**Kick-off: compact robot joint actuator**

We are starting a compact robot joint actuator with its drive electronics built in. It is for small machine builders who make service robots and light arms. They want to bolt in one unit and plug in one cable. Expect 300 a year. Unit cost should stay below 900 euros.

**Performance.** On 24 V it gives 8 N m rated, 15.7 N m peak and 53 rpm unloaded. It carries 4 kg at 200 mm from its axis and survives a knock of 35 N m about that axis. It turns at least 170 degrees each way. Free play at 200 mm stays below 0.2 mm. It knows its output angle at switch-on, without a homing move.

**Room.** At most 75 x 75 mm across and 100 mm long, over everything, and below 0.9 kg.

**Customers' links, which exist already**
- The fixed link has a flat face 30 mm from the axis, with six M4 screws in two columns and three rows, 12 mm apart each way. They enter 6 mm.
- Some customers use a front bracket instead: six M4 screws on a 58 mm circle, at 40, 90 and 140 degrees to each side of that face.
- The moving link is a fork. One cheek has eight M4 screws on a 26 mm circle. The other, bored 30 mm, must be carried freely at the rear end. We publish the cheek spacing, so it is ours to set.
- The harness ends in an 11-way JST XH plug, 2.5 mm pitch, and arrives on the mounting face's side. It brings 24 V fused at 10 A, CAN and a stop line.

**Safety and surroundings.** When the stop line opens, drive to the motor must end whatever the software does. The rated load may then sink, but no faster than 10 rpm. The joint works in dry rooms up to 35 °C. Lubricant must not reach the motor or electronics, and the electronics must be replaceable without opening the lubricated parts.

## Design

**What 8 N m asks of motor and gear**

Four kilograms at 200 mm is 4 x 9.81 x 0.2 = 7.8 N m, so the rated torque is a real working load. A flat motor with a 40 mm stator and an 8 mm stack gives about 0.25 N m. Direct drive would need 8 / 0.25 = 32 such stacks, 256 mm long in a 100 mm space. I need a reducer.

The play limit is 0.2 / 200 = 1 mrad. A planetary stage with 0.05 mm of tooth play at a 20 mm radius already has 2.5 mrad, or 0.5 mm at the arm. A strain wave gear avoids that. Size 14 has a 50 mm ring. The next size has a 60 mm ring, which would reach the mounting face, 30 mm from the axis. I take size 14 at 50:1, in the high-torque version: 7 N m rated, 9 average, 23 peak.

With 70% efficiency the motor must give 8 / (50 x 0.7) = 0.23 N m, and 0.45 at peak. The chosen motor gives 0.25 and 0.5. With a winding for 110 rpm per volt, 24 x 110 / 50 = 52.8 rpm would leave nothing for friction, so I take one for 125. Then 53 rpm needs 53 x 50 / 125 = 21.2 V. The other 2.8 V can drive 2.4 A through its 1.16 ohm, enough for 0.18 N m of friction, and I expect about 0.05. At 0.076 N m/A the rated torque takes 3 A and the peak 5.9 A, where I set the drive's limit. The supply's 10 A is enough.

An inner rotor would fit too. But in the same 46 mm its air gap would be about 28 mm across, not 40, and torque goes with the square of that. It needs twice the stack and adds 8 mm, so I choose an outer rotor.

**One bore for what must line up**

The gear's flexible cup is bolted to the output hub and its toothed ring stays with the case. A single crossed roller bearing would make the output short, but it costs several times a pair of ball bearings. The cost aim decides for the pair: an open 35 x 47 x 7 at the front and a sealed 25 x 37 x 7 behind. Their centres are 10.2 mm apart. If the payload tips the hub, each carries about 7.8 / 0.0102 = 770 N, against ratings above 4 kN.

Their outer rings meet a 3.2 mm rib in the housing. The inner rings are drawn together between a circlip and a steel disc under the cup. A shim under the circlip is ground to each pair for about 500 N of preload, which takes out the play.

Behind the bearings, one 50 mm bore centres the gear ring, the wall that holds back the grease, and the motor plate's spigot. It is bored in the same chucking as both bearing seats. The wave generator's coupling floats 0.15 mm each way and takes up the small error that remains.

In a knock the cup's six M4 screws, at 5 kN each, hold 6 x 5000 x 0.15 x 0.0085 = 38 N m by friction. Six M3 screws at 2 kN on the ring's 44 mm circle hold 40 N m. A dowel stands behind each joint, with play, in case it slips.

The hollow motor shaft runs in two sealed 10 x 15 x 4 bearings, with the rotor's hub clamped between them. I estimate the wave generator's thrust at 36 N at peak torque and 80 N in a knock, in either direction. The wave washer preloads with only 30 N. So the upper bearing is bonded into the grease wall and locates the shaft, and the lower one slides.

**Angle, wires and stop**

An encoder on the motor alone would need a homing move. I run a 4 mm shaft from the hub through the motor shaft, with a magnet at its end, 1.6 mm above the drive board, where an absolute sensor reads it. No wire crosses to the output, so it can turn without end.

The board lies behind the motor plate. The header hangs under it and opens below the mounting face. At 3 A a contact, four pins take the supply and four the return, which leaves three for CAN and stop. Phase and Hall leads pass through two slots in the plate to plugs on the board. Tabs under the stator keep them off the rotor.

When the stop line opens, a circuit that doesn't depend on the controller opens the high switches and closes the low ones, which shorts the windings. Without gear friction the rated load drives the motor with 8 / 50 = 0.16 N m. That is 2.1 A through 1.16 ohm, or 2.4 V, and so 2.4 x 125 / 50 = 6 rpm. A winding 100 K hotter has 1.39 times the resistance, which makes it 8.5 rpm. A holding brake would lengthen the joint, and the memo allows sinking.

**Making 300 a year**

A casting tool at, say, 15,000 euros would add 50 euros to each of the first year's joints and leave every seat to be machined. Housing, motor plate and grease wall are turned and milled from 6061-T6, the rear cover is milled, and flange and idler cap are turned. The bores for the bearings are plain steps, and a back-boring bar reaches the front one through the rib. The hub is stainless 303, since its front end is exposed and its journals are ground. The motor shaft is 42CrMo4. The rotor bell is free-cutting steel, because it also carries the magnets' flux. Gear, motor parts, bearings and connectors are bought.

The case is 65 mm over its lobes. The M4 threads on the 58 mm circle then have 32.5 - 29 - 2 = 1.5 mm outside them. The lowest two mounting holes break into the 50 mm bore, so spigot and grease wall are relieved for the screws' tips and stand between them and the rotor.

At the rear, a 17 x 30 x 7 bearing on the cover's boss carries the fork's free cheek under a thin cap.

**Closing it and opening it again**

The hub with its front bearing goes in from the front. From behind follow the sealed bearing, disc, cup and ring, then the grease wall with shaft and wave generator, and then the rotor. The plate brings the stator, and its spigot enters the bore before the magnets pull. Sensing shaft, board and cover follow, and six M4 x 20 screws close the stack. To change the board, I take off the fork's rear cheek and the cover, pull three plugs, the harness's included, and undo four screws. The case screws also hold the motor plate, so it must be kept in place meanwhile. The gear stays shut behind its wall, two O-rings and sealed bearings.

**Against the memo**

- Torque and speed: 8 and 15.7 N m aren't shown yet, since the 70% is assumed. The motor's 0.25 N m needs 64% for the rated torque, but the 5.9 A limit needs all 70% for the peak. The gear's efficiency must be measured and, if lower, the limit raised, to the phase plug's 6.5 A at most. The unloaded speed is met by calculation: the winding allows 24 x 125 / 50 = 60 rpm before friction, and the drive holds it to 53. At 8 N m it falls to about 51 rpm.
- Payload: 7.8 N m, so it hangs on the same efficiency. At a steady 8 N m the gear lasts only (7/8)³ = 0.67 of its rated life. The memo names no life, so I have to ask for the hours; too many would need a larger gear.
- Knock of 35 N m: to be tested. The screws' margin is thin, and the gear's 23 N m is for repeated peaks. Its maker must state the limit for a single knock.
- Travel: met by the joint itself, which has no stop. On the robot, a fork that is wide or closes near the case meets the fixed link before 170 degrees. That stays open until customers give both links' widths and the fork's reach.
- Play: to be tested.
- Angle at switch-on: met, within one turn.
- Size: met at 65 x 62.5 x 87.5 mm, flange screws' heads included.
- Mass: about 0.7 kg by estimate, to be weighed.
- Links and harness: met, with 1.5 mm as the thinnest wall outside the threads on the 58 mm circle, except for two points. M4 heads there reach in to 58 - 7 = 51 mm and hit the 52.5 mm collar if the front bracket is thinner than 6.5 mm, and above 7 mm they reach the fork's front cheek; I need its bore and thickness, and may have to slim the collar or thicken the flange. The cheek spacing, just over the 77 mm from flange face to cover, is still to be fixed.
- Supply: met, 5.9 A in the winding at peak.
- Stop: the sinking speed is met by calculation, 6 rpm cold and 8.5 hot; the cut-off circuit is to be tested. With the 24 V gone, the need is missed: the switches can't be held closed, and a loaded link falls, which can hurt someone. Before release the drive board needs a relay that shorts all three motor leads as soon as the 24 V starts to drop, before the voltage that the falling link generates can hold it open. Still to be worked out are its contacts, which at 53 rpm may close on up to 21.2 / 1.16 = 18 A, and its room: the cover leaves 6 mm under the board, and the joint may grow by 12.5 mm. The model doesn't yet have this relay.
- Heat at 35 °C: to be tested. The winding loses 1.16 x 3² = 10 W through the bare plate into the customer's link, and a thermistor derates the drive.
- Lubricant: the gear room is closed on all sides; to be tested. The front bearing is open to the room, so this joint is for dry places only.
- Board exchange: met.
- Cost: not costed against the 900 euros; prices for bought parts, machining and board must come first. Ball bearings, bar stock and bought gear and motor sets serve it; grinding a shim for each joint works against it.

design.py (build123d, millimetres) builds the pieces and their assembly, and ends with product, the parts list, where each made piece names the folder of its shop programs. Its other words: bodies: what moves as one, the first standing still; joins: how the copies of a body hold; joints: a tree, each at 0 in the pose drawn; flexible: thin and springy; couples: gears, screws, belts and cables; cables: drawn only; order: each copy with the way it comes from, and how far; show: about six seconds of the product at work; stands: false if it is held, hung or bolted down; mounted: what a wall, door or bench holds; part_of: the larger machine; yearly: how many are made in a year; spec: the ratings, loads, sizes and flows of such a product; drives: what moves each axis; tools: tool points with their payload; unit: two parts of one bought reducer or screw; tolerances: datums, sizes and fits that matter, by piece. Part 1 of 2:

FILE: design.py
"""Robot joint actuator: outer-rotor brushless motor, 50:1 strain wave gear and built-in drive; 24 V, 8 N m, 53 rpm."""
import math

from build123d import *


# ---- Screws: pitch, tap drill, clearance hole, head diameter, head height, key
METRIC = {2.5: (0.45, 2.05, 2.7, 4.5, 2.5, 2), 3: (0.5, 2.5, 3.4, 5.5, 3, 2.5), 4: (0.7, 3.3, 4.2, 7, 4, 3)}
DRILL_POINT = 140
TAP_LEAD = 3  # pitches drilled past a blind thread
MOUTH = 0.1  # countersink round a tapped hole
LEAD_IN = 0.5
EDGE, FINE_EDGE = 0.3, 0.2
SLIP = 0.04  # play of pilots and bonded seats, off the shaft
CLOSE = 0.01  # play of the seats that centre the gear's parts
GAP = 0.5  # between what turns and what stands still
DOWEL_GRIP, DOWEL_PLAY, DOWEL_ROOM = 0.01, 0.2, 0.5  # a dowel is pressed into the first piece and clocks the others

# ---- Outline of housing, plate and cover; the mounting face looks to -y
CASE_D = 65
FLAT, FLAT_BLEND = 30, 8
FRONT = 270
SCALLOP_ANGLES = [FRONT + side * a for a in (62, 118) for side in (-1, 1)]  # each runs out early and leaves a full wall for tapping the holes beside it
SCALLOP_FLOOR, SCALLOP_R, SCALLOP_BLEND = 29.3, 35, 6
CASE_PCD = 58
CASE_ANGLES = [FRONT + side * a for a in (40, 90, 140) for side in (-1, 1)]
CASE_THREAD, CASE_SCREW_L = 4, 20
CASE_PILOT = 52
RIM_D = CASE_PILOT - 2 * SLIP  # the plate's pilot for the cover
DOWEL_D, DOWEL_L = 3, 12
CASE_DOWEL_ANGLE, CASE_DOWEL_IN = 70, 4.5

# ---- Housing
HOUSING_L = 50
COLLAR_D, COLLAR_H = 52.5, 6.5
OUT_SUNK = 1.8  # of the open bearing; the collar's mouth is as wide as its seat
RIB_D, RIB_H, RIB_RELIEF_D = 34.6, 3.2, 43.4  # between the output bearings
CUP_ROOM_D = 38.2
SHOULDER_TAP, CASE_TAP = 8, 10  # depths
MOUNT_THREAD, MOUNT_PITCH, MOUNT_LOW = 4, 12, 10
MOUNT_HOLES = [(side * MOUNT_PITCH / 2, MOUNT_LOW + row * MOUNT_PITCH) for row in range(3) for side in (-1, 1)]
MOUNT_DEPTH = 8  # the upper four are blind; the plate's spigot and the grease wall stand behind the lowest two
MOUNT_ENTRY = 6  # of the link's screws, as the rating label says
MOUNT_GUARD = FLAT - MOUNT_ENTRY - 0.1
NOTCH_W, NOTCH_H = 6, 5
LABEL_W, LABEL_L, LABEL_R, LABEL_T = 12, 28, 2, 0.1
LABEL_ANGLE, LABEL_AT = FRONT - 60, 18

# ---- Output: DIN 471 circlip and an open 6807 bearing; a sealed 6805 stands back to back with it and keeps the gear's grease in
OUT_BEARING, BACK_BEARING = (35, 47, 7), (25, 37, 7)
OUT_BALL, OUT_BALLS = 3.2, 22
HUB_D, HUB_BACK_D = OUT_BEARING[0] + CLOSE, BACK_BEARING[0] + CLOSE  # k5 in the bearings
OUT_SEAT_D, BACK_SEAT_D = OUT_BEARING[1] - CLOSE, BACK_BEARING[1] - CLOSE  # M6 in the housing; the preload holds both outer rings against the rib
HUB_NOSE = 4  # above the circlip's seat
HUB_SHIM_D, HUB_SHIM_BORE, HUB_SHIM_T = 38.5, 35.3, 0.3  # ground to suit each pair of bearings, up to 0.7 thick, for 500 N of preload
HUB_STEP = BACK_BEARING[2] + RIB_H
HUB_L = HUB_STEP + OUT_BEARING[2] + HUB_SHIM_T + HUB_NOSE
HUB_PILOT_L = 5  # ends inside the cup's clamp ring, clear of its screws' heads
HUB_POCKET_D, HUB_POCKET_H = 18, 8
HUB_TAP, CUP_TAP = 7.5, 8
RELIEF_W, RELIEF_DEPTH = 1.1, 0.2  # run-out for the grinding wheel
HUB_CLIP = dict(groove=33, slot=1.6, thick=1.5, back=3.9, lug=5.6, wide=5, gap=5, eye=2.5)
HUB_CLIP_TURN = -74
DISC_D, DISC_BORE, DISC_T = 28.6, 11.2, 1  # bearing clamp, between hub and cup
FLANGE_D, FLANGE_T, FLANGE_PCD, FLANGE_HOLES, FLANGE_TURN = 35, 2, 26, 8, 22.5
FLANGE_THREAD, FLANGE_SCREW_L = 4, 8
FLANGE_SCREW_ANGLES = [FLANGE_TURN, FLANGE_TURN + 180]
FLANGE_PILOT_L = 1.5

# ---- Strain wave cup set, size 14, 100 and 102 teeth, with an Oldham coupling in its wave generator
RATIO = 50
GEAR_PD = 35.56
RING_D, RING_W, RING_PCD, RING_HOLE, RING_BOSS_D, RING_BOSS_H = 50, 6, 44, 3.5, 38, 2
RING_SCREWS, RING_THREAD, RING_SCREW_L, RING_TAP = 6, 3, 12, 6
RING_DOWEL_ANGLE, RING_DOWEL_IN = 90, 4
BUTTON_D, BUTTON_H, BUTTON_KEY = 5.7, 1.65, 2  # ISO 7380 M3
SEAL_BORE, SEAL_CORD, SEAL_DEPTH, SEAL_GROOVE = 38, 0.6, 0.45, 0.8  # an O-ring on each face of the gear ring
CUP_REACH, CUP_WALL = 17.5, 0.4  # from the ring's seat to the output face
CUP_BOSS_D, CUP_BOSS_H, CUP_BORE, CUP_PCD, CUP_HOLE = 23, 2.4, 11, 17, 4.5
CUP_SCREWS, CUP_THREAD, CUP_SCREW_L = 6, 4, 12
CUP_DOWEL_D, CUP_DOWEL_L, CUP_DOWEL_IN, CUP_DOWEL_PCD, CUP_DOWEL_ANGLE = 2.5, 10, 5, 18.5, 30
CLAMP_D, CLAMP_T = 24, 2
# Wave generator; its heights are from the ring's rear face
WAVE_BORE, WAVE_BALL, WAVE_BALLS = 8, 2.5, 23
WAVE_FOOT, WAVE_TOP, WAVE_HUB_D, WAVE_COLLAR_D, WAVE_SLEEVE_D = 1.9, 10.4, 14.6, 13, 11
CAM_LOW, CAM_HIGH, CAM_RECESS_D = 2.5, 4.2, 19.5
SLIDER_D, SLIDER_T, SLIDER_CAP, DOG_L, DOG_W, DOG_AT = 18, 1.6, 0.8, 1.5, 3, 7
OLDHAM_FLOAT = 0.15  # of the cam on its hub, each way; the seats put the shaft 0.09 off the ring's axis at worst
SET_THREAD, SET_L, SET_AT, SET_ANGLES = 3, 3, 8.5, (0, 90)

# ---- Grease wall: shuts the gear room and carries the upper motor bearing
MOTOR_BEARING = (10, 15, 4)  # 6700-2RS
WALL_D, WALL_T, WALL_RIM_H, WALL_RIM_BORE = RING_D - CLOSE, 1.3, 3.1, 39.8
WALL_BOSS_D, WALL_BOSS_H, WALL_LIP_D = 18, 1.5, 13.4
WALL_RECESS_D, WALL_SLOT_W = 36.8, 6.4
WALL_SEAT_D = MOTOR_BEARING[1] + 0.02  # with room for the retaining compound that locates the bearing against the lip

# ---- Motor: frameless outer-rotor kit 40 x 8, a wound stator of 12 slots and 14 magnets
STATOR_D, STATOR_BORE, STATOR_FLAT, STACK, SLOTS = 40, 18, 8.5, 8, 12
YOKE_D, TOOTH_W, SHOE_T, SLOT_MOUTH = 23, 3, 1.6, 2.2
COIL_IN, COIL_OUT, COIL_END, COIL_GAP = 12, 17.3, 1.8, 0.3
AIR_GAP, POLES, MAGNET_ARC, MAGNET_L = 0.4, 14, 21, 8.8
HALL_ANGLES, HALL_BOARD_W, HALL_BOARD_T, HALL_DROP = (120, 180, 240), 2.1, 0.6, 1
GUARD_D, GUARD_LAP = 46.4, 1  # tabs of the Hall board between the leads and the rotor; they overlap the plate's slots
ROTOR_D, ROTOR_BORE, ROTOR_L, BELL_WEB = 46, 43, 8.9, 1
CHANNEL_IN, CHANNEL_OUT, CHANNEL_WALL, CHANNEL_EDGE = 23.2, 36.4, 0.9, 0.6  # the web is raised over the coils
BELL_HUB_D, BELL_HUB_L, BELL_HUB_UP, LAND_D = 14, 4, 1.5, 11.4  # the lands touch the bearings' inner rings only
BELL_VENTS, BELL_VENT_D, BELL_VENT_PCD = 6, 4, 30
KEY_PIN_D, KEY_PIN_L, KEY_PIN_IN, KEY_PLAY = 1.5, 3, 2, 0.05
SHAFT_D, SHAFT_BORE, SHAFT_COLLAR_H = MOTOR_BEARING[0], 4.6, 1
SHAFT_PITCH, SHAFT_THREAD_L, SHAFT_TAIL, TAIL_THREAD_L = 0.75, 5.5, 2.9, 3.7
SHAFT_FLAT, SHAFT_FLAT_W = 3.6, 3.6
NUT_AF, NUT_H = 13, 4
ROTOR_NUT_D, ROTOR_NUT_H, ROTOR_NUT_SLOT, ROTOR_NUT_SLOT_H = 12.4, 2.5, 1.6, 0.8
WASHER_D, WASHER_BORE, WASHER_T, WASHER_H, WASHER_WAVES = 14.8, 12.9, 0.3, 0.7, 3  # free height 1.1: it preloads both bearings with 30 N

# ---- Motor plate
PLATE_T = 5
SPIGOT_D, PLATE_SPIGOT_H, PLATE_SPIGOT_BORE = RING_D - CLOSE, 9.6, 47  # in the gear ring's own bore
TIP_ROOM_W, TIP_ROOM_AT, TIP_ROOM_H = 3.2, 4.6, 1.9  # in the spigot, for the tips of the lowest mounting screws
PLATE_RIM_H, TONGUE_W = 1, 30.8
TONGUE_RELIEF, TONGUE_RELIEF_END = 3.2, -16.5
PLATE_FLOOR, STATOR_SEAT_D, STATOR_SEAT_H, NUT_ROOM_D = 2.7, 21, 4.9, 13
BOSS_H = STATOR_SEAT_H + STACK
RECESS_D, RECESS_TOP, EAR_R, CORNER_R = 50, 1, 3, 2.5  # room for the board's upper parts
WIRE_SLOTS = [(90, 13, 27), (180, 9, 24.5)]  # angle, width and outer radius: room for the phase and Hall leads while their plugs are pulled
WIRE_SLOT_IN, WIRE_SLOT_TOP = 13, 3.6

# ---- Rear cover and idler (6903 bearing)
COVER_H = 11
COVER_FLOOR, COVER_WELL_D, COVER_LEDGE = 2.8, 47, 5.5
POCKET_D, POCKET_H = 9, 4.5
HOOD_W, HOOD_FLOOR = 31, 1
HOOD_END, HOOD_RUN_OUT, HOOD_R = -16.5, -11, 3.5
IDLER_BEARING = (17, 30, 7)
IDLER_SUNK, IDLER_ROOM_D, IDLER_SEAT_D, IDLER_GAP = 1.3, 31, 20, 0.3
IDLER_BOSS_L = 3.5
CAP_D, CAP_T, CAP_LAND_D, CAP_LAND_H = 29.5, 0.6, 21, 0.2
CAP_PILOT_D, CAP_PILOT_L = IDLER_BEARING[0] - 2 * SLIP, 2  # fills the bearing's bore, so that the screw can't dish the cap
CAP_THREAD, CAP_SCREW_L, CAP_SINK_D = 4, 8, 9

# ---- Output angle sensor
ROD_BEARING = (4, 7, 2.5)  # MR74-2RS: steadies the sensing shaft and seals the motor shaft's bore
ROD_D, ROD_PILOT_L, ROD_THREAD, ROD_THREAD_L, ROD_TAP = ROD_BEARING[0] - CLOSE, 4, 3, 6, 7
ROD_NECK_D, ROD_NECK_L = 2.3, 1.5
ROD_HEAD_D, ROD_HEAD_H, ROD_HEAD_AF = 9, 2, 8
SENSOR_MAGNET_D, SENSOR_MAGNET_H, SENSOR_MAGNET_PROUD = 6, 2.5, 1
SENSOR_GAP = 1.6  # from the board to the magnet

# ---- Drive board
BOARD_D, BOARD_T, BOARD_TAB_W, BOARD_TAB_END, BOARD_R = 49, 1.2, 29, -25.5, 1
BOARD_PCD, BOARD_ANGLES, BOARD_THREAD, BOARD_SCREW_L = 43, (45, 135, 205, 335), 2.5, 5
BOARD_NOTCH_W, BOARD_NOTCH_AT = 10, 20.5
CANS = [(side * 16.15, 8.55) for side in (-1, 1)]  # the two storage capacitors, 6.3 x 5.8
CAN_ROOM_D, CAN_ROOM_H = 7.6, 0.5
# Header: JST XH, 11 ways, side entry
WAYS, WAY_PITCH, PIN, PIN_HOLE = 11, 2.5, 0.64, 0.95
HEADER_W, HEADER_DEEP, HEADER_H, HEADER_WALL, HEADER_BACK = 29.9, 7, 6.1, 0.75, 2
HEADER_FACE, HEADER_ROW, HEADER_FOOT = -26, 9.2, 4.5
PIN_DROP, PIN_SET_BACK, PIN_TAIL = 3.3, 0.5, 1  # the tails are clipped after soldering, to clear the plate
KEY_W, KEY_DEEP, SLIT_H = 1.5, 3.5, 0.8
# Inner connectors: width, depth, height, radii of the mouth and of the leads' loop, ways, pitch; Molex Pico-Lock 2.0 and JST SH
PHASE_PLUG = dict(wide=12.6, deep=6.5, high=2, mouth=17.3, loop=21.8, ways=4, pitch=2)
HALL_PLUG = dict(wide=8, deep=4.3, high=2.9, mouth=17.3, loop=20.5, ways=6, pitch=1)
PLUG_WALL, PLUG_GRIP, PLUG_TIGHT = 0.3, 1.6, 0.06
PHASE_WIRE, HALL_WIRE = 1.1, 0.6
WIRE_BEND = 3  # least radius, in diameters
LEAD_DROP = HALL_DROP + HALL_BOARD_T + PHASE_WIRE / 2

# ---- Heights above the idler cap's face
Z_IDLER = CAP_T + CAP_LAND_H
Z_COVER = Z_IDLER + IDLER_BEARING[2] - IDLER_SUNK
Z_PLATE = Z_COVER + COVER_H
Z_HOUSING = Z_PLATE + PLATE_T
Z_OPEN = Z_HOUSING + HOUSING_L + COLLAR_H - OUT_SUNK - OUT_BEARING[2]
Z_SHIM = Z_OPEN + OUT_BEARING[2]
Z_CLIP = Z_SHIM + HUB_SHIM_T
Z_HUB = Z_OPEN - HUB_STEP
Z_FLANGE = Z_HUB + HUB_L
Z_CUP = Z_HUB - DISC_T
Z_SEAT = Z_CUP - CUP_REACH
Z_RING = Z_SEAT - RING_W
Z_CLAMP = Z_CUP - CUP_BOSS_H - CLAMP_T
Z_STATOR = Z_PLATE + STATOR_SEAT_H
Z_UPPER = Z_RING - WALL_RIM_H
Z_LOWER = Z_UPPER - BELL_HUB_L - MOTOR_BEARING[2]
Z_SHAFT = Z_LOWER - SHAFT_TAIL
Z_BELL = Z_UPPER - BELL_HUB_UP - ROTOR_L
Z_KEY = Z_UPPER - BELL_HUB_L / 2
Z_BOARD = Z_PLATE - PLATE_RIM_H - BOARD_T
Z_MAGNET = Z_BOARD + BOARD_T + SENSOR_GAP
Z_ROD = Z_MAGNET + SENSOR_MAGNET_PROUD
Z_LEADS = Z_STATOR - LEAD_DROP
ROD_L = Z_HUB - HUB_PILOT_L + ROD_PILOT_L - Z_ROD

UP = (Align.CENTER, Align.CENTER, Align.MIN)


def polar(radius, angles):
    return [(radius * math.cos(math.radians(a)), radius * math.sin(math.radians(a))) for a in angles]


def spaced(count, start=0):
    return [start + k * 360 / count for k in range(count)]


def row(count, pitch):
    return [(k - (count - 1) / 2) * pitch for k in range(count)]


def chamfered(points):
    """Corners (diameter, z) of a turned contour as (radius, z); a third number chamfers that corner."""
    corners, out = [(p[0] / 2, p[1]) for p in points], []
    for k, (r, z) in enumerate(corners):
        if len(points[k]) == 2:
            out.append((r, z))
            continue
        for r1, z1 in (corners[k - 1], corners[(k + 1) % len(corners)]):
            share = points[k][2] / math.hypot(r1 - r, z1 - z)
            out.append((r + (r1 - r) * share, z + (z1 - z) * share))
    return [p for k, p in enumerate(out) if math.dist(p, out[k - 1]) > 1e-6]


def half_section(points):
    with BuildSketch(Plane.XZ) as sketch:
        with BuildLine():
            Polyline(*chamfered(points), close=True)
        make_face()
    return sketch.sketch


def drill_depth(thread, depth):
    return depth + TAP_LEAD * METRIC[thread][0]


def point_length(diameter):
    return diameter / 2 / math.tan(math.radians(DRILL_POINT / 2))


def tapped_hole(thread, depth):
    """A countersunk tapped hole that goes down from z = 0, with its drilled end."""
    core, end = METRIC[thread][1], drill_depth(thread, depth)
    with BuildPart() as hole:
        revolve(half_section([(0, 0), (thread + 2 * MOUTH, 0), (thread, -MOUTH), (thread, -depth), (core, -depth), (core, -end), (0, -end - point_length(core))]), Axis.Z)
    return hole.part


def dowel_hole(diameter, depth):
    """A reamed hole that goes down from z = 0 and grips its dowel."""
    bore, end = diameter - DOWEL_GRIP, depth + DOWEL_ROOM
    with BuildPart() as hole:
        revolve(half_section([(0, 0), (bore + 2 * MOUTH, 0), (bore, -MOUTH), (bore, -end), (0, -end - point_length(bore))]), Axis.Z)
    return hole.part


def on_face(points, z, looks_up=True):
    return [Location((x, y, z), (0 if looks_up else 180, 0, 0)) for x, y in points]


def case_outline(grow=0):
    with BuildSketch() as outline:
        Circle(CASE_D / 2 + grow)
        with Locations(*polar(SCALLOP_FLOOR + SCALLOP_R, SCALLOP_ANGLES)):
            Circle(SCALLOP_R - grow, mode=Mode.SUBTRACT)
        fillet(outline.vertices(), SCALLOP_BLEND + grow)
        with Locations((0, -FLAT - grow)):
            Rectangle(CASE_D, CASE_D, align=(Align.CENTER, Align.MAX), mode=Mode.SUBTRACT)
        fillet(outline.vertices().group_by(Axis.Y)[0], FLAT_BLEND + grow)
    return outline.sketch


CASE_HOLES = polar(CASE_PCD / 2, CASE_ANGLES)
FLANGE_BOLTS = polar(FLANGE_PCD / 2, spaced(FLANGE_HOLES, FLANGE_TURN))
RING_BOLTS = polar(RING_PCD / 2, spaced(RING_SCREWS))
CUP_BOLTS = polar(CUP_PCD / 2, spaced(CUP_SCREWS))
BOARD_HOLES = polar(BOARD_PCD / 2, BOARD_ANGLES)
BELL_HOLES = polar(BELL_VENT_PCD / 2, spaced(BELL_VENTS))
CASE_DOWEL = polar(CASE_PCD / 2, [CASE_DOWEL_ANGLE])
RING_DOWEL = polar(RING_PCD / 2, [RING_DOWEL_ANGLE])
CUP_DOWEL = polar(CUP_DOWEL_PCD / 2, [CUP_DOWEL_ANGLE])
SEAL_D = SEAL_BORE + 2 * SEAL_GROOVE
RING_SEAT, RIB = Z_SEAT - Z_HOUSING, Z_OPEN - RIB_H - Z_HOUSING


# ---------------------------------------------------------------- made pieces

def housing_bores():
    """From the rear: one bore for plate, grease wall and gear ring; O-ring, cup, sealed bearing, rib. From the front: the open bearing"""
    back, front = Z_HUB - Z_HOUSING, RIB + RIB_H
    rear = [(RING_D, 0, LEAD_IN), (RING_D, RING_SEAT), (SEAL_D, RING_SEAT), (SEAL_D, RING_SEAT + SEAL_DEPTH), (CUP_ROOM_D, RING_SEAT + SEAL_DEPTH),
            (CUP_ROOM_D, back - 1), (BACK_SEAT_D, back), (BACK_SEAT_D, RIB), (RIB_D, RIB)]
    return rear, [(OUT_SEAT_D, HOUSING_L + COLLAR_H, EDGE), (OUT_SEAT_D, front), (RIB_RELIEF_D, front), (RIB_RELIEF_D, front - GAP), (RIB_D, front - GAP)]


def make_housing():
    with BuildPart() as housing:
        extrude(case_outline(), HOUSING_L)
        with Locations((0, 0, HOUSING_L)):
            Cylinder(COLLAR_D / 2, COLLAR_H, align=UP)
        blank = [(COLLAR_D + 2, HOUSING_L + COLLAR_H), (COLLAR_D + 2, HOUSING_L + COLLAR_H + 1), (0, HOUSING_L + COLLAR_H + 1), (0, -1), (CASE_D, -1), (CASE_D, 0)]
        rear, front = housing_bores()
        revolve(half_section(rear + front[::-1] + blank), Axis.Z, mode=Mode.SUBTRACT)
        with Locations(*on_face(RING_BOLTS, RING_SEAT, False)):
            add(tapped_hole(RING_THREAD, RING_TAP), mode=Mode.SUBTRACT)
        for spot, z, depth in ((RING_DOWEL, RING_SEAT, RING_DOWEL_IN), (CASE_DOWEL, 0, CASE_DOWEL_IN)):
            with Locations(*on_face(spot, z, False)):
                add(dowel_hole(DOWEL_D, depth), mode=Mode.SUBTRACT)
        with Locations(*on_face(CASE_HOLES, HOUSING_L)):
            add(tapped_hole(CASE_THREAD, SHOULDER_TAP), mode=Mode.SUBTRACT)
        with Locations(*on_face(CASE_HOLES, 0, False)):
            add(tapped_hole(CASE_THREAD, CASE_TAP), mode=Mode.SUBTRACT)
        with Locations(*[Location((x, -FLAT, z), (90, 0, 0)) for x, z in MOUNT_HOLES]):
            add(tapped_hole(MOUNT_THREAD, MOUNT_DEPTH), mode=Mode.SUBTRACT)
        with Locations((0, -FLAT, 0)):  # notch, which also lets a blade prise off the plate
            Box(NOTCH_W, 2 * MOUNT_DEPTH, NOTCH_H, align=UP, mode=Mode.SUBTRACT)
    return housing.part


def plate_recess():
    with BuildSketch() as recess:
        Circle(RECESS_D / 2)
        for angle, hole in zip(BOARD_ANGLES, BOARD_HOLES):  # ears that carry the board
            with Locations(Location(hole, angle)):
                Circle(EAR_R, mode=Mode.SUBTRACT)
                Rectangle(2 * EAR_R, 2 * EAR_R, align=(Align.MIN, Align.CENTER), mode=Mode.SUBTRACT)
        fillet([v for v in recess.vertices() if abs(math.hypot(v.X, v.Y) - RECESS_D / 2) < 1e-4 and abs(v.Y) > 1e-4], CORNER_R)
    return recess.sketch


def wire_slot(angle, width, outer):
    with BuildSketch() as slot:
        with Locations(Location(polar((WIRE_SLOT_IN + outer) / 2, [angle])[0], angle)):
            RectangleRounded(outer - WIRE_SLOT_IN, width, CORNER_R)
    return slot.sketch


def plate_bore():
    """From the boss's end: the seat in which the lower bearing slides, the wave washer's ledge, and room for the rotor's nut."""
    seat, ledge = MOTOR_BEARING[1], Z_LOWER - WASHER_H - Z_PLATE
    return [(seat, BOSS_H, EDGE), (seat, ledge), (NUT_ROOM_D, ledge), (NUT_ROOM_D, RECESS_TOP)]


def stator_bore(play=0):
    """Its flat clocks the stator, and so the leads and Hall switches."""
    with BuildSketch() as bore:
        Circle((STATOR_BORE - play) / 2)
        with Locations((STATOR_FLAT - play / 2, 0)):
            Rectangle(STATOR_BORE, STATOR_BORE, align=(Align.MIN, Align.CENTER), mode=Mode.SUBTRACT)
    return bore.sketch


def make_motor_plate():
    top = PLATE_T + PLATE_SPIGOT_H
    with BuildPart() as plate:
        with BuildSketch():  # rim that centres the cover, and the tongue over the header
            add(case_outline())
            with Locations((0, -CASE_D / 2)):
                Rectangle(TONGUE_W, CASE_D, mode=Mode.INTERSECT)
            Circle(RIM_D / 2)
            with Locations(*[(side * (TONGUE_W + TONGUE_RELIEF) / 2, TONGUE_RELIEF_END - MOUNT_DEPTH) for side in (-1, 1)]):
                SlotCenterToCenter(2 * MOUNT_DEPTH, TONGUE_RELIEF, rotation=90, mode=Mode.SUBTRACT)
        extrude(amount=-PLATE_RIM_H)
        extrude(case_outline(), PLATE_T)
        with Locations((0, 0, PLATE_FLOOR)):
            Cylinder(PLATE_SPIGOT_BORE / 2, PLATE_T, align=UP, mode=Mode.SUBTRACT)
        revolve(half_section([(PLATE_SPIGOT_BORE, PLATE_T), (SPIGOT_D, PLATE_T), (SPIGOT_D, top, LEAD_IN), (PLATE_SPIGOT_BORE, top)]), Axis.Z)
        with Locations((0, 0, RECESS_TOP)):
            Cylinder(NUT_ROOM_D / 2, PLATE_T, align=UP, mode=Mode.SUBTRACT)
        boss = [(STATOR_SEAT_D, RECESS_TOP), (STATOR_SEAT_D, STATOR_SEAT_H), (STATOR_BORE - SLIP, STATOR_SEAT_H), (STATOR_BORE - SLIP, BOSS_H, EDGE)]
        revolve(half_section(plate_bore() + boss), Axis.Z)
        with Locations((STATOR_FLAT - SLIP / 2, 0, STATOR_SEAT_H)):
            Box(1, STATOR_BORE, STACK, align=(Align.MIN, Align.CENTER, Align.MIN), mode=Mode.SUBTRACT)
        with BuildSketch(Plane.XY.offset(top)):
            with Locations(*[(side * (TIP_ROOM_AT + MOUNT_THREAD), -MOUNT_GUARD - TIP_ROOM_W / 2) for side in (-1, 1)]):
                SlotCenterToCenter(2 * MOUNT_THREAD, TIP_ROOM_W)
        extrude(amount=-TIP_ROOM_H, mode=Mode.SUBTRACT)
        extrude(Pos(0, 0, RECESS_TOP) * plate_recess(), -RECESS_TOP - PLATE_RIM_H, mode=Mode.SUBTRACT)
        for slot in WIRE_SLOTS:
            extrude(Pos(0, 0, WIRE_SLOT_TOP) * wire_slot(*slot), -WIRE_SLOT_TOP - PLATE_RIM_H, mode=Mode.SUBTRACT)
        with Locations(*CASE_HOLES):
            Hole(METRIC[CASE_THREAD][2] / 2)
        with Locations(*CASE_DOWEL):
            Hole((DOWEL_D + DOWEL_PLAY) / 2)
        with Locations(*on_face(BOARD_HOLES, -PLATE_RIM_H, False)):
            add(tapped_hole(BOARD_THREAD, PLATE_T), mode=Mode.SUBTRACT)
    return plate.part


def hood_channel(end):
    with BuildSketch() as channel:
        with Locations((0, end)):
            RectangleRounded(HOOD_W, CASE_D / 2, HOOD_R, align=(Align.CENTER, Align.MAX))
    return channel.sketch


COVER_DOWEL_DEPTH = DOWEL_L - CASE_DOWEL_IN - PLATE_T + 2 * DOWEL_ROOM


def make_rear_cover():
    journal, tip, room = IDLER_BEARING[0], -IDLER_BOSS_L, IDLER_SUNK + IDLER_GAP
    with BuildPart() as cover:
        extrude(case_outline(), COVER_H)
        well = [(0, COVER_FLOOR), (COVER_WELL_D, COVER_FLOOR), (COVER_WELL_D, COVER_LEDGE), (CASE_PILOT, COVER_LEDGE), (CASE_PILOT, COVER_H - EDGE), (CASE_PILOT + 2 * EDGE, COVER_H), (0, COVER_H)]
        revolve(half_section(well), Axis.Z, mode=Mode.SUBTRACT)
        for end, floor in ((HOOD_END, HOOD_FLOOR), (HOOD_RUN_OUT, COVER_FLOOR)):
            extrude(Pos(0, 0, floor) * hood_channel(end), COVER_H, mode=Mode.SUBTRACT)
        extrude(Pos(0, 0, COVER_LEDGE) * wire_slot(*WIRE_SLOTS[0]), COVER_H, mode=Mode.SUBTRACT)  # room for the phase leads' loop
        with Locations(*on_face(CANS, COVER_FLOOR, False)):
            Cylinder(CAN_ROOM_D / 2, CAN_ROOM_H, align=UP, mode=Mode.SUBTRACT)
        Cylinder(IDLER_ROOM_D / 2, room, align=UP, mode=Mode.SUBTRACT)
        boss = [(0, room), (IDLER_SEAT_D, room), (IDLER_SEAT_D, IDLER_SUNK), (journal, IDLER_SUNK), (journal, tip, EDGE), (0, tip)]
        revolve(half_section(boss), Axis.Z)
        with Locations(*on_face([(0, 0)], tip, False)):
            add(tapped_hole(CAP_THREAD, CAP_SCREW_L), mode=Mode.SUBTRACT)
        with Locations(*CASE_HOLES):
            Cylinder(POCKET_D / 2, POCKET_H, align=UP, mode=Mode.SUBTRACT)
            Hole(METRIC[CASE_THREAD][2] / 2)
        with Locations(*on_face(CASE_DOWEL, COVER_H)):
            Hole((DOWEL_D + DOWEL_PLAY) / 2, COVER_DOWEL_DEPTH)
    return cover.part


HUB_GROOVE = HUB_L - HUB_NOSE + HUB_CLIP["thick"] - HUB_CLIP["slot"]  # the preload holds the circlip against the groove's outer wall


def hub_contour():
    """Outside, from the flange's end: nose, circlip groove, upper journal, relief, lower journal, pilot of the cup."""
    outer, neck = HUB_GROOVE + HUB_CLIP["slot"], HUB_BACK_D - 2 * RELIEF_DEPTH
    groove = [(HUB_D, outer), (HUB_CLIP["groove"], outer), (HUB_CLIP["groove"], HUB_GROOVE), (HUB_D, HUB_GROOVE)]
    relief = [(HUB_D, HUB_STEP, EDGE), (neck, HUB_STEP), (neck, HUB_STEP - RELIEF_W), (HUB_BACK_D, HUB_STEP - RELIEF_W)]
    return [(HUB_D, HUB_L, LEAD_IN), *groove, *relief, (HUB_BACK_D, 0, EDGE), (CUP_BORE - CLOSE, 0), (CUP_BORE - CLOSE, -HUB_PILOT_L, LEAD_IN)]


ROD_SEAT = ROD_PILOT_L - HUB_PILOT_L


def make_output_hub():
    socket = [(ROD_BEARING[0], -HUB_PILOT_L, EDGE), (ROD_BEARING[0], ROD_SEAT), (0, ROD_SEAT)]  # pilot of the sensing shaft
    pocket = [(0, HUB_L - HUB_POCKET_H), (HUB_POCKET_D, HUB_L - HUB_POCKET_H), (HUB_POCKET_D, HUB_L, EDGE)]
    with BuildPart() as hub:
        revolve(half_section(hub_contour() + socket + pocket), Axis.Z)
        with Locations(*on_face(FLANGE_BOLTS, HUB_L)):
            add(tapped_hole(FLANGE_THREAD, HUB_TAP), mode=Mode.SUBTRACT)
        with Locations(*on_face(CUP_BOLTS, 0, False)):
            add(tapped_hole(CUP_THREAD, CUP_TAP), mode=Mode.SUBTRACT)
        with Locations(*on_face(CUP_DOWEL, 0, False)):
            add(dowel_hole(CUP_DOWEL_D, CUP_DOWEL_IN), mode=Mode.SUBTRACT)
        with Locations(*on_face([(0, 0)], ROD_SEAT, False)):
            add(tapped_hole(ROD_THREAD, ROD_TAP), mode=Mode.SUBTRACT)
    return hub.part


def make_output_flange():
    with BuildPart() as flange:
        pilot = [(HUB_POCKET_D - SLIP, 0), (HUB_POCKET_D - SLIP, -FLANGE_PILOT_L, EDGE), (0, -FLANGE_PILOT_L)]
        revolve(half_section([(0, FLANGE_T), (FLANGE_D, FLANGE_T), (FLANGE_D, 0), *pilot]), Axis.Z)
        with Locations(*FLANGE_BOLTS):
            Hole(METRIC[FLANGE_THREAD][2] / 2)
    return flange.part


def make_bearing_clamp():
    """The cup's screws draw it against the hub's end, and with it the sealed bearing's inner ring"""
    with BuildPart() as disc:
        add(make_flat_ring(DISC_D, DISC_BORE, DISC_T))
        with Locations(*CUP_BOLTS):
            Hole(METRIC[CUP_THREAD][2] / 2)
        with Locations(*CUP_DOWEL):
            Hole((CUP_DOWEL_D + DOWEL_PLAY) / 2)
    return disc.part


def wall_bore():
    """From the motor's side: the bearing's seat and its lip."""
    lip = MOTOR_BEARING[2] - WALL_RIM_H
    return [(WALL_SEAT_D, -WALL_RIM_H, EDGE), (WALL_SEAT_D, lip), (WALL_LIP_D, lip), (WALL_LIP_D, WALL_BOSS_H)]


def make_grease_wall():
    """Its face for the gear ring lies on z = 0; the ring's screws hold both"""
    inner, outer = SEAL_BORE + SEAL_CORD - SEAL_GROOVE, SEAL_BORE + SEAL_CORD + SEAL_GROOVE
    gear_side = [(WALL_BOSS_D, WALL_BOSS_H), (WALL_BOSS_D, -GAP), (WALL_RECESS_D, -GAP), (WALL_RECESS_D, 0),
                 (inner, 0), (inner, -SEAL_DEPTH), (outer, -SEAL_DEPTH), (outer, 0), (WALL_D, 0, EDGE)]
    motor_side = [(WALL_D, -WALL_RIM_H), (WALL_RIM_BORE, -WALL_RIM_H), (WALL_RIM_BORE, -WALL_T), (WALL_BOSS_D, -WALL_T), (WALL_BOSS_D, -WALL_RIM_H)]
    with BuildPart() as wall:
        revolve(half_section(wall_bore() + gear_side + motor_side), Axis.Z)
        with Locations((0, 0, -WALL_T)), PolarLocations(RING_PCD / 2, RING_SCREWS):  # room for the screws' heads
            Box(2 * WALL_SLOT_W, WALL_SLOT_W, WALL_RIM_H, align=(Align.CENTER, Align.CENTER, Align.MAX), mode=Mode.SUBTRACT)
        with Locations((0, -MOUNT_GUARD, 0)):  # and for the tips of the lowest mounting screws
            Box(WALL_D, WALL_D, 2 * WALL_RIM_H, align=(Align.CENTER, Align.MAX, Align.CENTER), mode=Mode.SUBTRACT)
        with Locations(*RING_BOLTS):
            Hole(METRIC[RING_THREAD][2] / 2)
        with Locations(*RING_DOWEL):
            Hole((DOWEL_D + DOWEL_PLAY) / 2)
    return wall.part


def make_cup_clamp():
    """Its edge toward the cup's diaphragm is broken"""
    with BuildPart() as clamp:
        revolve(half_section([(CUP_BORE, 0), (CLAMP_D, 0), (CLAMP_D, CLAMP_T, LEAD_IN), (CUP_BORE, CLAMP_T, EDGE)]), Axis.Z)
        with Locations(*CUP_BOLTS):
            Hole(METRIC[CUP_THREAD][2] / 2)
        with Locations(*CUP_DOWEL):
            Hole((CUP_DOWEL_D + DOWEL_PLAY) / 2)
    return clamp.part


SHAFT_STEP = Z_UPPER + MOTOR_BEARING[2] - Z_SHAFT
SHAFT_WAVE = SHAFT_STEP + SHAFT_COLLAR_H
SHAFT_SET = Z_RING + SET_AT - Z_SHAFT
SHAFT_L = Z_RING + WAVE_TOP + NUT_H + LEAD_IN - Z_SHAFT
TAIL_BORE = ROD_BEARING[1] - CLOSE


def tail_bore():
    """Seat of the sensing shaft's bearing; its shoulder touches the outer ring only."""
    return [(TAIL_BORE, 0, EDGE), (TAIL_BORE, ROD_BEARING[2]), (TAIL_BORE - 0.8, ROD_BEARING[2]), (TAIL_BORE - 0.8, ROD_BEARING[2] + EDGE)]


def make_motor_shaft():
    """Hollow, for the sensing shaft; M10 x 0.75 at its tail and M8 x 0.75 at its upper end"""
    outside = [(SHAFT_D, 0, EDGE), (SHAFT_D, SHAFT_STEP), (LAND_D, SHAFT_STEP), (LAND_D, SHAFT_WAVE), (WAVE_BORE - CLOSE, SHAFT_WAVE), (WAVE_BORE - CLOSE, SHAFT_L, LEAD_IN)]
    inside = [(SHAFT_BORE, SHAFT_L), (SHAFT_BORE, ROD_BEARING[2] + EDGE), *reversed(tail_bore())]
    with BuildPart() as shaft:
        revolve(half_section(outside + inside), Axis.Z)
        for angle in SET_ANGLES:
            with Locations(Rot(0, 0, angle) * Pos(SHAFT_FLAT, 0, SHAFT_SET)):
                Box(SHAFT_D, SHAFT_D, SHAFT_FLAT_W, align=(Align.MIN, Align.CENTER, Align.CENTER), mode=Mode.SUBTRACT)
        with Locations(Location((SHAFT_D / 2, 0, Z_KEY - Z_SHAFT), (0, 90, 0))):
            Hole((KEY_PIN_D + KEY_PLAY) / 2, KEY_PIN_IN)
    return shaft.part


BELL_TOP = ROTOR_L + BELL_WEB
BELL_CROWN, CROWN_IN, CROWN_OUT = BELL_TOP + COIL_END, CHANNEL_IN - 2 * CHANNEL_WALL, CHANNEL_OUT + 2 * CHANNEL_WALL
BELL_HUB = ROTOR_L + BELL_HUB_UP - BELL_HUB_L
KEYWAY = SHAFT_D / 2 + KEY_PIN_L - KEY_PIN_IN + 0.1


def make_rotor_bell():
    """The magnets' yoke, web and hub in one, from its open end; a pin in its keyway drives the shaft"""
    outside = [(ROTOR_D, 0), (ROTOR_D, BELL_TOP, EDGE), (CROWN_OUT, BELL_TOP), (CROWN_OUT, BELL_CROWN, CHANNEL_EDGE), (CROWN_IN, BELL_CROWN), (CROWN_IN, BELL_TOP), (LAND_D, BELL_TOP)]
    hub = [(LAND_D, BELL_HUB + BELL_HUB_L), (SHAFT_D, BELL_HUB + BELL_HUB_L, FINE_EDGE), (SHAFT_D, BELL_HUB), (LAND_D, BELL_HUB), (LAND_D, BELL_HUB + GAP), (BELL_HUB_D, BELL_HUB + GAP)]
    inside = [(BELL_HUB_D, ROTOR_L), (CHANNEL_IN, ROTOR_L), (CHANNEL_IN, ROTOR_L + COIL_END), (CHANNEL_OUT, ROTOR_L + COIL_END), (CHANNEL_OUT, ROTOR_L), (ROTOR_BORE, ROTOR_L), (ROTOR_BORE, 0)]
    with BuildPart() as bell:
        revolve(half_section(outside + hub + inside), Axis.Z)
        Box(KEYWAY, KEY_PIN_D + KEY_PLAY, BELL_CROWN, align=(Align.MIN, Align.CENTER, Align.MIN), mode=Mode.SUBTRACT)
        with Locations(*BELL_HOLES):
            Hole(BELL_VENT_D / 2)
    return bell.part


def make_rotor_nut():
    """Clamps the bell between the motor bearings' inner rings; slotted for a pin spanner"""
    with BuildPart() as nut:
        revolve(half_section([(SHAFT_D, 0), (ROTOR_NUT_D, 0), (ROTOR_NUT_D, ROTOR_NUT_H, EDGE), (SHAFT_D, ROTOR_NUT_H)]), Axis.Z)
        Box(2 * ROTOR_NUT_D, ROTOR_NUT_SLOT, ROTOR_NUT_SLOT_H, align=UP, mode=Mode.SUBTRACT)
    return nut.part


def make_flat_ring(outside, bore, thick):
    with BuildPart() as ring:
        with BuildSketch():
            Circle(outside / 2)
            Circle(bore / 2, mode=Mode.SUBTRACT)
        extrude(amount=thick)
    return ring.part


def make_hub_shim():
    return make_flat_ring(HUB_SHIM_D, HUB_SHIM_BORE, HUB_SHIM_T)


def make_sensing_shaft():
    """Brings the output's angle to the board, from a pilot in the hub through its own bearing; a hexagon head holds the magnet"""
    socket, neck = SENSOR_MAGNET_H - SENSOR_MAGNET_PROUD, ROD_L + ROD_NECK_L
    head = [(0, socket), (SENSOR_MAGNET_D + 0.1, socket), (SENSOR_MAGNET_D + 0.1, 0), (ROD_HEAD_D, 0), (ROD_HEAD_D, ROD_HEAD_H), (ROD_D, ROD_HEAD_H)]
    thread = [(ROD_D, ROD_L, FINE_EDGE), (ROD_NECK_D, ROD_L), (ROD_NECK_D, neck), (ROD_THREAD, neck), (ROD_THREAD, ROD_L + ROD_THREAD_L, 0.4), (0, ROD_L + ROD_THREAD_L)]
    with BuildPart() as rod:
        revolve(half_section(head + thread), Axis.Z)
        extrude(hexagon(ROD_HEAD_AF, 0), ROD_L + ROD_THREAD_L, mode=Mode.INTERSECT)
    return rod.part


def make_idler_cap():
    pilot, top = CAP_PILOT_D, Z_IDLER + CAP_PILOT_L
    with BuildPart() as cap:
        revolve(half_section([(0, 0), (CAP_D, 0), (CAP_D, CAP_T), (CAP_LAND_D, CAP_T), (CAP_LAND_D, Z_IDLER), (pilot, Z_IDLER), (pilot, top, EDGE), (0, top)]), Axis.Z)
        with Locations(*on_face([(0, 0)], 0, False)):
            CounterSinkHole(METRIC[CAP_THREAD][2] / 2, CAP_SINK_D / 2, counter_sink_angle=90)
    return cap.part


def board_outline():
    with BuildSketch() as outline:
        Circle(BOARD_D / 2)
        with Locations((0, BOARD_TAB_END)):
            Rectangle(BOARD_TAB_W, BOARD_D / 2, align=(Align.CENTER, Align.MIN))
        for angle, *_ in WIRE_SLOTS:
            with Locations(Location(polar(BOARD_NOTCH_AT, [angle])[0], angle)):
                Rectangle(BOARD_NOTCH_W, BOARD_NOTCH_W, align=(Align.MIN, Align.CENTER), mode=Mode.SUBTRACT)
        fillet([v for v in outline.vertices() if abs(v.Y) > 1e-4], BOARD_R)
    return outline.sketch


def make_drive_board():
    with BuildPart() as board:
        extrude(board_outline(), BOARD_T)
        with Locations(*BOARD_HOLES):
            Hole(METRIC[BOARD_THREAD][2] / 2)
        with Locations(*[(x, HEADER_FACE + HEADER_ROW) for x in row(WAYS, WAY_PITCH)]):
            Hole(PIN_HOLE / 2)
    return board.part


# ---------------------------------------------------------------- bought pieces

def ring_section(bore, outside, width, corner=EDGE):
    return half_section([(bore, 0, corner), (outside, 0, corner), (outside, width, corner), (bore, width, corner)])


OUT_PITCH = (OUT_BEARING[0] + OUT_BEARING[1]) / 2


def make_output_race(bore, outside):
    with BuildPart() as race:
        revolve(ring_section(bore, outside, OUT_BEARING[2], FINE_EDGE), Axis.Z)
        with Locations((0, 0, OUT_BEARING[2] / 2)):
            Torus(OUT_PITCH / 2, 0.51 * OUT_BALL, mode=Mode.SUBTRACT)
    return race.part


def make_output_balls():
    with BuildPart() as balls:
        with Locations((0, 0, OUT_BEARING[2] / 2)):
            Cylinder(OUT_PITCH / 2 + 0.5, 0.8)  # cage
            Cylinder(OUT_PITCH / 2 - 0.5, 0.8, mode=Mode.SUBTRACT)
            with PolarLocations(OUT_PITCH / 2, OUT_BALLS):
                Sphere(OUT_BALL / 2, rotation=(0, 0, 90))
    return balls.part


def make_inner_ring(bore, outside, width):
    with BuildPart() as ring:
        revolve(ring_section(bore, bore + 0.32 * (outside - bore), width, 0.15), Axis.Z)
    return ring.part


def make_outer_ring(bore, outside, width):
    """With its two shields or seals; the balls between them are left out"""
    land, lip = outside - 0.25 * (outside - bore), bore + 0.32 * (outside - bore) + 0.1
    with BuildPart() as ring:
        revolve(half_section([(outside, 0, 0.15), (outside, width, 0.15), (land, width), (land, width - EDGE), (lip, width - EDGE), (lip, EDGE), (land, EDGE), (land, 0)]), Axis.Z)
    return ring.part


def make_circlip(groove, slot, thick, back, lug, wide, gap, eye):
    """DIN 471, sprung into its groove, with the gap toward -y."""
    inner, across = groove / 2, (gap + wide) / 2
    with BuildPart() as clip:
        with BuildSketch():
            with Locations((0, 0.2 * back)):
                Circle(inner + 0.8 * back)
            with Locations((0, -0.6 * inner)):
                Rectangle(gap + 2 * wide, inner + lug, align=(Align.CENTER, Align.MAX))
            Circle(inner + lug, mode=Mode.INTERSECT)
            Circle(inner, mode=Mode.SUBTRACT)
            Rectangle(gap, 2 * (inner + lug), align=(Align.CENTER, Align.MAX), mode=Mode.SUBTRACT)
            with Locations(*[(side * across, -math.sqrt((inner + lug - eye) ** 2 - across**2)) for side in (-1, 1)]):
                Circle(eye / 2, mode=Mode.SUBTRACT)
        extrude(amount=thick)
    return clip.part

def make_circular_spline():
    teeth, top = GEAR_PD + 0.07, RING_W + RING_BOSS_H
    with BuildPart() as ring:  # the fine teeth are drawn as a smooth bore
        revolve(half_section([(teeth, 0), (RING_D, 0, LEAD_IN), (RING_D, RING_W, LEAD_IN), (RING_BOSS_D, RING_W), (RING_BOSS_D, top, EDGE), (teeth, top)]), Axis.Z)
        with Locations(*RING_BOLTS):
            Hole(RING_HOLE / 2)
        with Locations(*RING_DOWEL):
            Hole((DOWEL_D + DOWEL_PLAY) / 2)
    return ring.part


def make_ring_seal():
    with BuildPart() as seal:
        Torus((SEAL_BORE + SEAL_CORD) / 2, SEAL_CORD / 2)
    return seal.part


CUP_INSIDE = GEAR_PD - 1.5


def make_flexspline():
    """Its output face lies on z = 0, and the cup hangs below."""
    teeth, wall, rim = GEAR_PD - 0.1, CUP_INSIDE + 2 * CUP_WALL, -CUP_REACH - RING_W
    outside = [(CUP_BORE, 0), (CUP_BOSS_D, 0), (CUP_BOSS_D, CUP_WALL - CUP_BOSS_H), (wall, CUP_WALL - CUP_BOSS_H, 1.2), (wall, 1.5 - CUP_REACH), (teeth, 1 - CUP_REACH), (teeth, rim)]
    with BuildPart() as cup:
        revolve(half_section(outside + [(CUP_INSIDE, rim), (CUP_INSIDE, -CUP_BOSS_H, 1), (CUP_BORE, -CUP_BOSS_H)]), Axis.Z)
        with Locations(*CUP_BOLTS):
            Hole(CUP_HOLE / 2)
        with Locations(*CUP_DOWEL):
            Hole((CUP_DOWEL_D + DOWEL_PLAY) / 2)
    return cup.part


def dogs(start, z, high):
    """Two opposite dogs of the Oldham coupling."""
    with BuildPart() as pair:
        with Locations((0, 0, z)), PolarLocations(DOG_AT + 2 * OLDHAM_FLOAT, 2, start):
            Box(DOG_L, DOG_W, high, align=(Align.MIN, Align.CENTER, Align.MIN))
    return pair.part


def make_wave_generator():
    """Cam and flexible bearing, which float on the Oldham hub; the ellipse of a few tenths is drawn round"""
    top, pitch, bore, well = RING_W - EDGE, 0.82 * GEAR_PD, WAVE_SLEEVE_D + 2 * OLDHAM_FLOAT, SLIDER_D + 6 * OLDHAM_FLOAT
    inner, outer = pitch - 0.8 * WAVE_BALL, pitch + 0.8 * WAVE_BALL
    cam = [(bore, CAM_LOW), (CAM_RECESS_D, CAM_LOW), (CAM_RECESS_D, EDGE), (inner, EDGE), (inner, RING_W / 2), (outer, RING_W / 2), (outer, EDGE),
           (CUP_INSIDE - 0.1, EDGE), (CUP_INSIDE - 0.1, top, EDGE), (well, top), (well, CAM_HIGH), (bore, CAM_HIGH)]
    with BuildPart() as plug:
        revolve(half_section(cam), Axis.Z)
        add(dogs(0, CAM_HIGH, top - CAM_HIGH))
        with Locations((0, 0, RING_W / 2 - EDGE)):
            with PolarLocations(pitch / 2, WAVE_BALLS):
                Sphere(WAVE_BALL / 2)
    return plug.part


def make_oldham_slider():
    with BuildPart() as slider:
        add(make_flat_ring(SLIDER_D, WAVE_SLEEVE_D + 4 * OLDHAM_FLOAT, SLIDER_T))
        with PolarLocations(DOG_AT, 4):
            Box(SLIDER_D, DOG_W + 2 * CLOSE, SLIDER_T, align=(Align.MIN, Align.CENTER, Align.MIN), mode=Mode.SUBTRACT)
    return slider.part


def make_oldham_hub():
    """Bored 8; the retaining ring under the cam is drawn as its collar"""
    cap = CAM_HIGH + SLIDER_T + SLIP
    outside = [(WAVE_COLLAR_D, WAVE_FOOT), (WAVE_COLLAR_D, CAM_LOW), (WAVE_SLEEVE_D, CAM_LOW), (WAVE_SLEEVE_D, cap), (SLIDER_D, cap), (SLIDER_D, cap + SLIDER_CAP),
               (WAVE_HUB_D, cap + SLIDER_CAP), (WAVE_HUB_D, WAVE_TOP)]
    with BuildPart() as hub:
        revolve(half_section([(WAVE_BORE, WAVE_FOOT, EDGE), *outside, (WAVE_BORE, WAVE_TOP)]), Axis.Z)
        add(dogs(90, CAM_HIGH + 2 * SLIP, SLIDER_T))
        for angle in SET_ANGLES:
            with Locations(Rot(0, 0, angle) * Pos(0, 0, SET_AT) * Rot(0, 90, 0)):
                Cylinder(SET_THREAD / 2, WAVE_HUB_D / 2 + 0.2, align=UP, mode=Mode.SUBTRACT)
    return hub.part


TEETH = spaced(SLOTS, 180 / SLOTS)


def make_stator_stack():
    with BuildPart() as stack:
        with BuildSketch():
            Circle(STATOR_D / 2)
            Circle(STATOR_D / 2 - SHOE_T, mode=Mode.SUBTRACT)
            with PolarLocations(STATOR_D / 2, SLOTS):
                Rectangle(3 * SHOE_T, SLOT_MOUTH, mode=Mode.SUBTRACT)
            with PolarLocations(0, SLOTS, TEETH[0]):
                Rectangle((STATOR_D - SHOE_T) / 2, TOOTH_W, align=(Align.MIN, Align.CENTER))
            Circle(YOKE_D / 2)
            add(stator_bore(), mode=Mode.SUBTRACT)
        extrude(amount=STACK)
    return stack.part


def make_stator_windings():
    half = [r * math.tan(math.pi / SLOTS) - COIL_GAP for r in (COIL_IN, COIL_OUT)]
    with BuildPart() as coil:
        with BuildSketch(Plane.XY.offset(-COIL_END)):
            Polygon((COIL_IN, -half[0]), (COIL_OUT, -half[1]), (COIL_OUT, half[1]), (COIL_IN, half[0]), align=None)
        extrude(amount=STACK + 2 * COIL_END)
        fillet([e for e in coil.edges() if abs(e.center().X - (COIL_IN + COIL_OUT) / 2) < 1e-4], 0.9 * COIL_END)
        Box(STATOR_D, TOOTH_W, STACK, align=UP, mode=Mode.SUBTRACT)
    with BuildPart() as windings:
        with PolarLocations(0, SLOTS, TEETH[0]):
            add(coil.part)
    return windings.part


LEADS_AT = STATOR_D / 2  # radius at which the leads leave the stator


def make_stator_sensors():
    """Arc board beside the coils' ends with three Hall switches; the leads are potted to its underside, where two tabs keep them off the rotor"""
    under_shoes = STATOR_D / 2 - SHOE_T / 2 - 0.1
    with BuildPart() as sensors:
        with BuildSketch(Plane.XY.offset(-HALL_DROP)):
            for angle, width, _ in WIRE_SLOTS:
                Rectangle(GUARD_D, width + 2 * GUARD_LAP, rotation=angle, align=(Align.MIN, Align.CENTER))
            Circle(GUARD_D / 2, mode=Mode.INTERSECT)
            Circle(STATOR_D / 2 - HALL_BOARD_W, mode=Mode.SUBTRACT)
            with BuildLine():
                CenterArc((0, 0), (STATOR_D - HALL_BOARD_W) / 2, WIRE_SLOTS[0][0] - 12, HALL_ANGLES[-1] - WIRE_SLOTS[0][0] + 18)
            trace(line_width=HALL_BOARD_W)
        extrude(amount=-HALL_BOARD_T)
        with Locations(*[Location((x, y, -HALL_DROP), (0, 0, a)) for a, (x, y) in zip(HALL_ANGLES, polar(under_shoes, HALL_ANGLES))]):
            Box(1.2, SLOT_MOUTH, HALL_DROP + STACK / 2, align=UP)
        for (angle, *_), wide in zip(WIRE_SLOTS, (8, 6.4)):
            with Locations(Rot(0, 0, angle) * Pos(LEADS_AT, 0, -LEAD_DROP)):
                Box(2, wide, PHASE_WIRE + 0.1, align=(Align.MAX, Align.CENTER, Align.CENTER))
            with Locations(*[Rot(0, 0, angle + side * TEETH[0]) * Pos(under_shoes, 0, -HALL_DROP) for side in (-1, 1)]):  # posts that bond each tab to two teeth
                Box(SHOE_T, TOOTH_W, HALL_DROP, align=UP)
    return sensors.part


def make_rotor_magnets():
    bore, back = STATOR_D + 2 * AIR_GAP, ROTOR_BORE - SLIP
    with BuildPart() as magnet:
        revolve(half_section([(bore, 0), (back, 0), (back, MAGNET_L), (bore, MAGNET_L)]), Axis.Z, MAGNET_ARC)
    with BuildPart() as magnets:
        with PolarLocations(0, POLES):
            add(magnet.part)
    return magnets.part


def make_wave_washer():
    wave = (WASHER_H - WASHER_T) / 2
    rims = [Edge.make_spline([(x, y, wave + wave * math.cos(math.radians(WASHER_WAVES * a))) for a, (x, y) in zip(spaced(36), polar(d / 2, spaced(36)))], periodic=True)
            for d in (WASHER_BORE, WASHER_D)]
    with BuildPart() as washer:
        extrude(Face.make_surface_from_curves(*rims), amount=WASHER_T, dir=(0, 0, 1))
    return washer.part


def make_pin(diameter, length):
    with BuildPart() as pin:
        revolve(half_section([(0, 0), (diameter, 0, 0.1 * diameter), (diameter, length, 0.1 * diameter), (0, length)]), Axis.Z)
    return pin.part


def make_encoder_magnet():
    with BuildPart() as magnet:
        Cylinder(SENSOR_MAGNET_D / 2, SENSOR_MAGNET_H, align=UP)
    return magnet.part


def hexagon(key, z):
    with BuildSketch(Plane.XY.offset(z)) as socket:
        RegularPolygon(key / 2, 6, major_radius=False)
    return socket.sketch


def make_cap_screw(thread, length):
    pitch, _, _, head, high, key = METRIC[thread]
    with BuildPart() as screw:
        revolve(half_section([(0, -length), (thread, -length, 0.7 * pitch), (thread, 0), (head, 0), (head, high, 0.07 * thread), (0, high)]), Axis.Z)
        extrude(hexagon(key, high), -0.55 * high, mode=Mode.SUBTRACT)
    return screw.part


def make_button_screw():
    with BuildPart() as screw:
        with BuildSketch(Plane.XZ):
            with BuildLine():
                rim, crown = (BUTTON_D / 2, 0.25), (1.2, BUTTON_H)
                Polyline(crown, (0, BUTTON_H), (0, -RING_SCREW_L), (RING_THREAD / 2 - 0.35, -RING_SCREW_L), (RING_THREAD / 2, 0.35 - RING_SCREW_L), (RING_THREAD / 2, 0), (rim[0], 0), rim)
                RadiusArc(rim, crown, -3)
            make_face()
        revolve(axis=Axis.Z)
        extrude(hexagon(BUTTON_KEY, BUTTON_H), -1, mode=Mode.SUBTRACT)
    return screw.part


def make_countersunk_screw():
    sink = (CAP_SINK_D - CAP_THREAD) / 2
    with BuildPart() as screw:
        revolve(half_section([(0, -CAP_SCREW_L), (CAP_THREAD, -CAP_SCREW_L, 0.4), (CAP_THREAD, -sink), (CAP_SINK_D, 0), (0, 0)]), Axis.Z)
        extrude(hexagon(2.5, 0), -1.8, mode=Mode.SUBTRACT)
    return screw.part


def make_set_screw():
    with BuildPart() as screw:
        revolve(half_section([(0, -SET_L), (SET_THREAD, -SET_L, 0.35), (SET_THREAD, 0), (0, 0)]), Axis.Z)
        extrude(hexagon(1.5, 0), -1.2, mode=Mode.SUBTRACT)
    return screw.part


def make_shaft_nut():
    with BuildPart() as nut:
        extrude(hexagon(NUT_AF, 0), NUT_H)
        revolve(half_section([(WAVE_BORE, 0), (NUT_AF + 2.4, 0, 1.2), (NUT_AF + 2.4, NUT_H, 1.2), (WAVE_BORE, NUT_H)]), Axis.Z, mode=Mode.INTERSECT)
    return nut.part


def make_header():
    """The shroud hangs under z = 0, with its mouth on y = 0."""
    back = (Align.CENTER, Align.MIN, Align.MAX)
    with BuildPart() as shroud:
        Box(HEADER_W, HEADER_DEEP, HEADER_H, align=back)
        with Locations(*[(side * (HEADER_W - 1.2) / 2, HEADER_DEEP) for side in (-1, 1)]):
            Box(1.2, HEADER_FOOT, PIN_DROP, align=back)
        with Locations((0, 0, -HEADER_WALL)):
            Box(HEADER_W - 2 * HEADER_WALL, HEADER_DEEP - HEADER_BACK, HEADER_H - 2 * HEADER_WALL, align=back, mode=Mode.SUBTRACT)
        with Locations(*[(side * (WAYS - 1) * WAY_PITCH / 2, 0, HEADER_WALL - HEADER_H) for side in (-1, 1)]):
            Box(KEY_W, KEY_DEEP, HEADER_WALL, align=back, mode=Mode.SUBTRACT)
        with Locations((0, 0, HEADER_WALL + SLIT_H - HEADER_H)):
            Box(HEADER_W, HEADER_BACK, SLIT_H, align=back, mode=Mode.SUBTRACT)
        with Locations(*[(x, 0, PIN / 2 - PIN_DROP) for x in row(WAYS, WAY_PITCH)]):
            Box(PIN, HEADER_DEEP, PIN, align=back, mode=Mode.SUBTRACT)
    return shroud.part


def make_header_pins():
    with BuildPart() as pins:
        with Locations(*[(x, HEADER_ROW + PIN / 2, -PIN_DROP - PIN / 2) for x in row(WAYS, WAY_PITCH)]):
            Box(PIN, HEADER_ROW + PIN / 2 - PIN_SET_BACK, PIN, align=(Align.CENTER, Align.MAX, Align.MIN))
            Box(PIN, PIN, PIN_DROP + PIN / 2 + BOARD_T + PIN_TAIL, align=(Align.CENTER, Align.MAX, Align.MIN))
    return pins.part


def make_socket(wide, deep, high, **_):
    """It hangs under z = 0, with its mouth on x = 0."""
    with BuildPart() as socket:
        Box(deep, wide, high, align=(Align.MAX, Align.CENTER, Align.MAX))
        with Locations((0, 0, -high / 2)):
            Box(deep - 1, wide - 4 * PLUG_WALL, high - 2 * PLUG_WALL, align=(Align.MAX, Align.CENTER, Align.CENTER), mode=Mode.SUBTRACT)
    return socket.part


def make_plug(wide, deep, high, **_):
    with BuildPart() as plug:
        with Locations((0, 0, -high / 2)):
            Box(deep - 1, wide - 4 * PLUG_WALL + PLUG_TIGHT, high - 2 * PLUG_WALL, align=(Align.MAX, Align.CENTER, Align.CENTER))
            Box(PLUG_GRIP, wide - 2 * PLUG_WALL, high - PLUG_WALL, align=(Align.MIN, Align.CENTER, Align.CENTER))
    return plug.part
